Service teams on large vacuum chambers open the joints at pumps, gate valves and ports many times. They need a reusable centering ring, with its own seal, that goes between two DN320 flanges to ISO 1609. It lines up the pipes, seals them, and goes back after wiping. The fitter often holds it up with one hand against an upright flange, so it must be light and stay in one piece.

The same ring must suit clamped flanges (370 mm outside) and bolted ones (425 mm). Both have a recess 318 mm in diameter and 4.5 mm deep, and a flat, fine-turned face around it. The pipe bore is 312 mm. The clamps or bolts pull with 15 to 30 kN in all, and air pressure adds to that. The gases are air, nitrogen and argon.

The maker is a metalworking shop for vacuum parts. It has no furnace, and tooling has to pay back at a small volume.

| Target | Limit |
|---|---|
| Yearly volume | 1,000 |
| Pipe-to-pipe offset | 0.5 mm at most |
| Clear bore | nothing inside 312 mm |
| Outer edge, clamped | inside 370 mm |
| Gap between closed flange faces | 5.5 to 5.6 mm |
| Pressure | 1e-8 mbar to 1.5 bar absolute |
| Helium leak | under 1e-8 mbar l/s |
| Temperature | 0 to 150 °C |
| Push on any piece without coming apart | 3 N |
| Mass | 0.55 kg at most |
| Making cost | 60 euros at most |

---

**What the joint does to the ring**

Under vacuum, air presses the flanges together over the seal circle, about 332 mm across: 0.1013 MPa × π/4 × 332² = 8.8 kN. With 30 kN from the clamps, the ring can see 39 kN. At 1.5 bar absolute the load reverses: 0.05 MPa pushes the seal outwards.

The flange faces must stop 5.5 to 5.6 mm apart, so something hard has to set that gap. Rubber alone would carry 39,000 / (π × 332) = 37 N/mm and be crushed.

**Where to centre, and what seals**

| Choice | Alternative | Why it loses |
|---|---|---|
| Lips in the flange recesses | Locate on the flange rims | The rims are 370 and 425 mm; the 318 mm recess is common to both |
| Rubber cord | Soft metal seal | At roughly 100 N/mm it needs about 104 kN; the clamps give 30 |
| One cord touching both faces | Steel plate with a cord in each face | About 0.7 kg, and two cords to wipe and inspect |
| Split outer ring | Closed outer ring | Either leaves no room for the squeezed rubber or is too big to hold the cord |

The layout is an inner steel ring with lips and a stop rib, a cord round the rib, and an outer ring round the cord.

**One cord for a 5.55 mm gap**

I draw the stop at 5.55 ± 0.05 mm. A squeeze of 20% then needs a fitted cord of 5.55 / 0.8 = 6.9 mm, which a stock 7 mm O-ring gives. I take 320 mm bore on a 325 mm seat. The stretch is 1.6% and thins the cord to 7 × √(320/325) = 6.95 mm, so it stands 0.7 mm proud on each side.

With a cord of 7 ± 0.15 mm and the stop's tolerance, squeeze runs from 17.6 to 22.5%. FKM of 75 Shore A stands the 150 °C; nitrile is doubtful above about 100 °C. A stock size needs no mould.

**Inner ring: lips, stop and seat in one piece**

- Lips are 317.7 mm across and stand 3.2 mm high, so they stop 1.3 mm short of the recess floor. A 0.5 mm chamfer leads them in.
- The lip wall is 2 mm, which gives a 313.7 mm bore, clear of the pipe.
- The rib reaches 326.4 mm. Its hollow edge is 0.7 mm deep, so the cord must stretch further to escape.
- The hollow's radius is 3.6 mm against the cord's 3.475 mm. The rubber therefore bears at the root first and traps no gas there.
- The hollow's rims are rounded to 0.4 mm because the cord is drawn over them.

Stainless 304 resists scratches better than aluminium where the lips slide and the cord is picked out.

**An outer ring that has to give way**

The outer ring backs the cord, keeps it on during handling, and carries clamp load outside the seal. Its hollow matches the inner one, and its edges overhang the cord by 0.7 mm.

Rubber keeps its volume. The cord's section is 38 mm², but the space between the two hollows at 5.55 mm height is only 35 mm². A closed ring there would keep the faces from landing. A cord flattened freely to 5.55 mm is about 8.0 mm wide, so the outer ring may have to move out by about 1.1 mm a side. A closed ring bored out that far would lose its 0.7 mm hold on the cord.

So the ring is split. The 4.5 mm gap widens to about 11 mm when clamped. Tolerances of cord and seat can close it by about 1.5 mm, so the ends do not butt.

**Keeping the hoop shut**

The hoop's own spring is feeble: EI/(3πR³), with I about 20 mm⁴ and R 171 mm, is 0.03 N per mm of opening. A screw across the split would stop it opening. I put a garter spring in a groove round the rim instead. It pulls 2 + 0.018 × (1079 − 850) = 6 N, which presses the hoop on with 2π × 6.1 = 38 N in all. The groove is 2.3 mm deep for a 2.2 mm coil, so the spring lies under the rim.

**Making 1,000 a year for 60 euros each**

| Piece | Material | Process | What it asks of the shape |
|---|---|---|---|
| Inner ring | Stainless steel 304 | Turned on the end of a tube, parted off, passivated | Seat open to a round insert; radii at the lip roots |
| O-ring | FKM | Bought | Stock size |
| Outer ring | Aluminium 6063-T6 | Drawn extrusion, rolled into a coil, sawn into hoops, flattened, ends brushed | One section all round; rounded corners |
| Garter spring | Stainless spring steel 301 | Bought | Groove wider than the coil |

Cost decides both metal blanks. An inner ring from 14 mm plate starts as a 330 mm square of 12 kg; from annealed tube made to order, 329 mm outside with a 9 mm wall, 14.6 mm of length weighs 1.05 kg. A rolled and welded ring would want stress relief, and the shop has no furnace. An outer ring cut from 6 mm plate starts at 2 kg for a 48 g piece, while the extrusion wastes little and needs only simple dies.

Mass decides the outer ring's metal: in steel it would weigh 140 g and bring the whole to 587 g.

**Putting it together**

1. Lay the inner ring on a clean bench.
2. Stretch the O-ring into its seat evenly, without twist.
3. Spread the outer ring about 6 mm at the split, pass it over the cord and let it close. Bending stress is about 7 MPa.
4. Roll the garter spring over the rim into its groove, with its joint away from the split.
5. Check that the cord stands equally proud on both sides.

**Check against the brief**

| Target | Verdict |
|---|---|
| 1,000 a year | Not shown: tube, one extruded section, and a bought O-ring and spring suit it, but die prices must show payback on 48 kg of extrusion a year |
| Offset 0.5 mm | Met in 318 mm recesses: 0.37 mm with the smallest lip, 317.63 mm. Recesses more than 0.13 mm oversize would break it, so their tolerance has to be checked and the lip enlarged if need be |
| Clear bore 312 mm | Met: 313.7 mm, and still clear at full offset |
| Outer edge inside 370 mm | Met: 346 mm free, about 348 mm clamped |
| Face gap 5.5 to 5.6 mm | Met once the faces land, by the thickness of both metal rings, 5.55 ± 0.05 mm |
| Clamp pull 15 to 30 kN | To be tested: closing the cord takes an estimated 4 to 8 kN; see below for the upper end |
| 1e-8 mbar to 1.5 bar | To be tested |
| Leak under 1e-8 mbar l/s | To be tested, also after bake-out |
| 0 to 150 °C | Within the range of the rubber and steels; the outer ring's neck is in doubt at full load, see below; sealing to be tested |
| 3 N push | To be tested: estimated 3.7 N beside the split |
| 0.55 kg | Met: 495 g |
| 60 euros | Not costed; tube blank, extruded hoop and stock O-ring serve it |
| Reuse after wiping | To be tested: the cord's lasting set after repeated closing and heating |

Weak spots still open:

- **Two stops.** The rib and outer ring can differ by 0.1 mm, and the thicker one then lands first. If the outer ring takes all 39 kN, its 1.25 mm neck between hollow and groove sees a mean of 39,000 / (π × 340 × 1.25) = 29 MPa. The middle of its faces lies 0.8 mm outside the neck's, so bending may add 29 × 6 × 0.8 / 1.25 = 110 MPa. Together they reach the alloy's typical yield at 150 °C, about 138 MPa. Before release the neck must be thickened, or the outer ring drawn thinner so that the rib always lands first. How the load really shares is to be tested.
- **Overpressure.** The spring cannot hold the cord against 0.5 bar. That push is 0.05 × 5.55 = 0.28 N/mm, and friction on the clamped faces has to take it, also across the open split. With 4 kN on the cord, 3.8 N/mm on each face, that needs a coefficient of 0.04, to be confirmed under pressure.
- **A slender inner ring.** More than about 140 N across its diameter may put it out of round for good. That is an estimate, still to be tested; if handling reaches it, the lip wall must be thickened.
- **Gases.** FKM suits those named; fluorine or oxygen plasma would need another rubber.

design.py (build123d, millimetres) builds the pieces and their assembly, and ends with product, the parts list, where each made piece names the folder of its shop programs. Its other words: bodies: what moves as one, the first standing still; flexible: thin and springy; order: each copy with the way it comes from, and how far; stands: false if it is held, hung or bolted down; mounted: what a wall, door or bench holds; part_of: the larger machine; yearly: how many are made in a year; spec: the ratings, loads, sizes and flows of such a product; tolerances: datums, sizes and fits that matter, by piece.

FILE: design.py
"""ISO 320 centering ring: stainless inner ring, FKM O-ring, split aluminium outer ring closed by a garter spring."""
from math import degrees, sqrt

from build123d import *


# Inner ring
RECESS_D = 318  # ISO 1609 DN320 flange, ISO-K or ISO-F
LIP_D = RECESS_D - 0.3
LIP_WALL = 2
BORE_D = LIP_D - 2 * LIP_WALL
WIDTH = 12
WEB = 5.6  # ISO 320: the most that lies between the closed flange faces
WEB_TOL = 0.05  # each way, on both metal rings
RIB_T = WEB - WEB_TOL  # the stop: 5.6 +0/-0.1 squeezes the fitted cord by 20%
LEAD_IN = 0.5  # chamfer that guides a lip into its recess
EDGE_BREAK = 0.2
ROOT_R = 0.2  # between lip and rib, under the edge break of the recess

# O-ring and the two hollows that hold it
FREE_D, FREE_CORD = 320, 7  # metric O-ring as sold
SEAT_D = 325  # root of the inner ring's hollow, stretches the O-ring by 1.6%
CORD = round(FREE_CORD * sqrt(FREE_D / SEAT_D), 2)  # thinned by the stretch
SEAT_R = 3.6  # just over half the cord, so that no gas is trapped at the root
SEAT_DEPTH = 0.7
RIM_R = 0.4  # on the rims of both hollows, over which the rubber is drawn
RIB_D = SEAT_D + 2 * SEAT_DEPTH
SEAL_D = SEAT_D + CORD

# Outer ring
OUTER_D = 346
OUTER_T = RIB_T  # the spacer: takes the clamps' load outside the seal
CUP_D = SEAL_D + CORD
OUTER_BORE_D = CUP_D - 2 * SEAT_DEPTH
OUTER_W = (OUTER_D - OUTER_BORE_D) / 2
OUTER_MEAN_R = (OUTER_D - OUTER_W) / 2
GROOVE_W = 2.4  # round the rim, for the garter spring
GROOVE_DEPTH = 2.3  # sinks the spring under the rim
CORNER_R = 0.4  # of the extrusion
SPLIT = 4.5  # lets the ring open over the cord and never butts; the rolls leave no less
OUTER_ARC = 360 - degrees(SPLIT / OUTER_MEAN_R)
SPLIT_AT = 13  # degrees from the bottom

# Garter spring
COIL_D, WIRE = 2.2, 0.4
FREE_LENGTH = 850  # 2 N wound in and 0.018 N/mm: pulls 6 N at its fitted 1079
GARTER_D = OUTER_D - 2 * GROOVE_DEPTH + COIL_D

AXIS_Z = OUTER_D / 2
FROM_INSIDE = (Align.MIN, Align.CENTER)


def make_inner_ring():
    """A band with two centering lips, and a rib that is both flange stop and O-ring seat."""
    with BuildPart() as ring:
        with BuildSketch(Plane.XZ) as tee:
            with Locations((BORE_D / 2, 0)):
                Rectangle(LIP_WALL, WIDTH, align=FROM_INSIDE)
                Rectangle((RIB_D - BORE_D) / 2, RIB_T, align=FROM_INSIDE)
            bore, lips, rib = tee.vertices().group_by(Axis.X)
            rear_tip, *roots, front_tip = lips.sort_by(Axis.Y)
            chamfer([rear_tip, front_tip], LEAD_IN)
            chamfer(bore + rib, EDGE_BREAK)
            fillet(roots, ROOT_R)
            with Locations((SEAT_D / 2 + SEAT_R, 0)):
                Circle(SEAT_R, mode=Mode.SUBTRACT)
            fillet(tee.vertices().group_by(Axis.X)[-1].sort_by(Axis.Y)[1:3], RIM_R)
        revolve(axis=Axis.Z)
    return ring.part


def make_o_ring():
    """As it lies stretched on the seat with no flange on it."""
    with BuildPart() as ring:
        Torus(SEAL_D / 2, CORD / 2)
    return ring.part


def make_outer_ring():
    """An open hoop whose hollow inner edge cups the O-ring; it starts at the split, on +X."""
    with BuildPart() as ring:
        with BuildSketch(Plane.XZ) as profile:
            with Locations((OUTER_BORE_D / 2, 0)):
                Rectangle(OUTER_W, OUTER_T, align=FROM_INSIDE)
            with Locations((OUTER_D / 2, 0)):
                SlotOverall(2 * GROOVE_DEPTH, GROOVE_W, mode=Mode.SUBTRACT)
            corners = profile.vertices().group_by(Axis.X)
            fillet(corners[0] + corners[-1], CORNER_R)
            with Locations((CUP_D / 2 - SEAT_R, 0)):
                Circle(SEAT_R, mode=Mode.SUBTRACT)
            fillet(profile.vertices().group_by(Axis.X)[0].sort_by(Axis.Y)[1:3], RIM_R)
        revolve(axis=Axis.Z, revolution_arc=OUTER_ARC)
    return ring.part


def make_garter_spring():
    """An endless coil, one end screwed into the other, as it lies stretched in the outer ring's groove."""
    with BuildPart() as spring:
        Torus(GARTER_D / 2, COIL_D / 2)
    return spring.part


if __name__ == "__main__":
    upright = Location((0, 0, AXIS_Z), (90, 0, 0))
    assembly = Compound(children=[
        upright * make_inner_ring(),  # Inner ring-1
        upright * make_o_ring(),  # O-ring-1
        upright * Rot(0, 0, SPLIT_AT + 90 - OUTER_ARC / 2) * make_outer_ring(),  # Outer ring-1
        upright * make_garter_spring(),  # Garter spring-1
    ])

product = {
    "name": "ISO 320 vacuum centering ring with O-ring and outer ring",
    "yearly": 1000,
    "part_of": "vacuum flange joint",
    "stands": False,
    "mounted": ["Inner ring-1"],  # clamped between two flanges, which are no part of the product
    "pieces": {
        "Inner ring": {"folder": "inner_ring", "material": "stainless steel 304", "finish": "stainless"},
        "O-ring": {"bought": f"O-ring {FREE_D} x {FREE_CORD}, FKM 75 Shore A", "material": "rubber FKM", "finish": "black rubber", "grams": 73},
        "Outer ring": {"folder": "outer_ring", "material": "aluminium 6063-T6", "finish": "aluminium"},
        "Garter spring": {"bought": f"garter spring, coil {COIL_D}, wire {WIRE}, free length {FREE_LENGTH}, 6 N fitted",
                          "material": "stainless spring steel 301", "finish": "stainless", "grams": 12, "flexible": True},
    },
    "bodies": {"ring": ["Inner ring-1", "O-ring-1", "Outer ring-1", "Garter spring-1"]},
    "order": [
        {"put": ["Inner ring-1"]},
        {"put": ["O-ring-1"], "from": [0, -1, 0], "travel": 2 * WIDTH},
        {"put": ["Outer ring-1"], "from": [0, -1, 0], "travel": 2 * WIDTH},
        {"put": ["Garter spring-1"], "from": [0, -1, 0], "travel": 2 * WIDTH},
    ],
    "tolerances": {
        "Inner ring": {
            "general": "ISO 2768-fK",  # the fine class keeps the seat 0.5 deep at least
            "datums": [[(LIP_D + RIB_D) / 4, 0, -RIB_T / 2], [LIP_D / 2, 0, -(RIB_T + WIDTH) / 4]],
            "features": [
                *[{"at": [LIP_D / 2, 0, side * (RIB_T + WIDTH) / 4], "size": "js9", "ra": 0.8} for side in (-1, 1)],
                {"at": [(LIP_D + RIB_D) / 4, 0, RIB_T / 2], "place": WEB_TOL, "ra": 0.8},
                {"at": [SEAT_D / 2, 0, 0], "size": "js11", "ra": 0.8},  # the whole seat, gauged at its root
            ],
        },
        "Outer ring": {
            "datums": [[-OUTER_MEAN_R, 0, -OUTER_T / 2]],
            "features": [{"at": [-OUTER_MEAN_R, 0, OUTER_T / 2], "place": WEB_TOL}],  # held by the drawing die
        },
    },
    "spec": {
        "mates": [["Inner ring-1", "ISO320 ring", [0, side * RIB_T / 2, AXIS_Z], [0, side, 0]] for side in (-1, 1)],
        "vacuum": ["Inner ring-1", "O-ring-1"],
        "wetted": ["Inner ring-1", "O-ring-1"],
        "meets": ["air", "N2", "Ar"],
        "mbar": 1e-8,
        "bar": 1.5,  # absolute
        "flows": [{"of": "air", "in": [0, -WIDTH / 2, AXIS_Z], "out": [0, WIDTH / 2, AXIS_Z], "bore": 312}],
        "bake_c": 150,
        "range_c": [0, 150],
        "celsius": [0, 150],
        "size": [OUTER_D, WIDTH, OUTER_D],
        "grams": 495,
    },
}
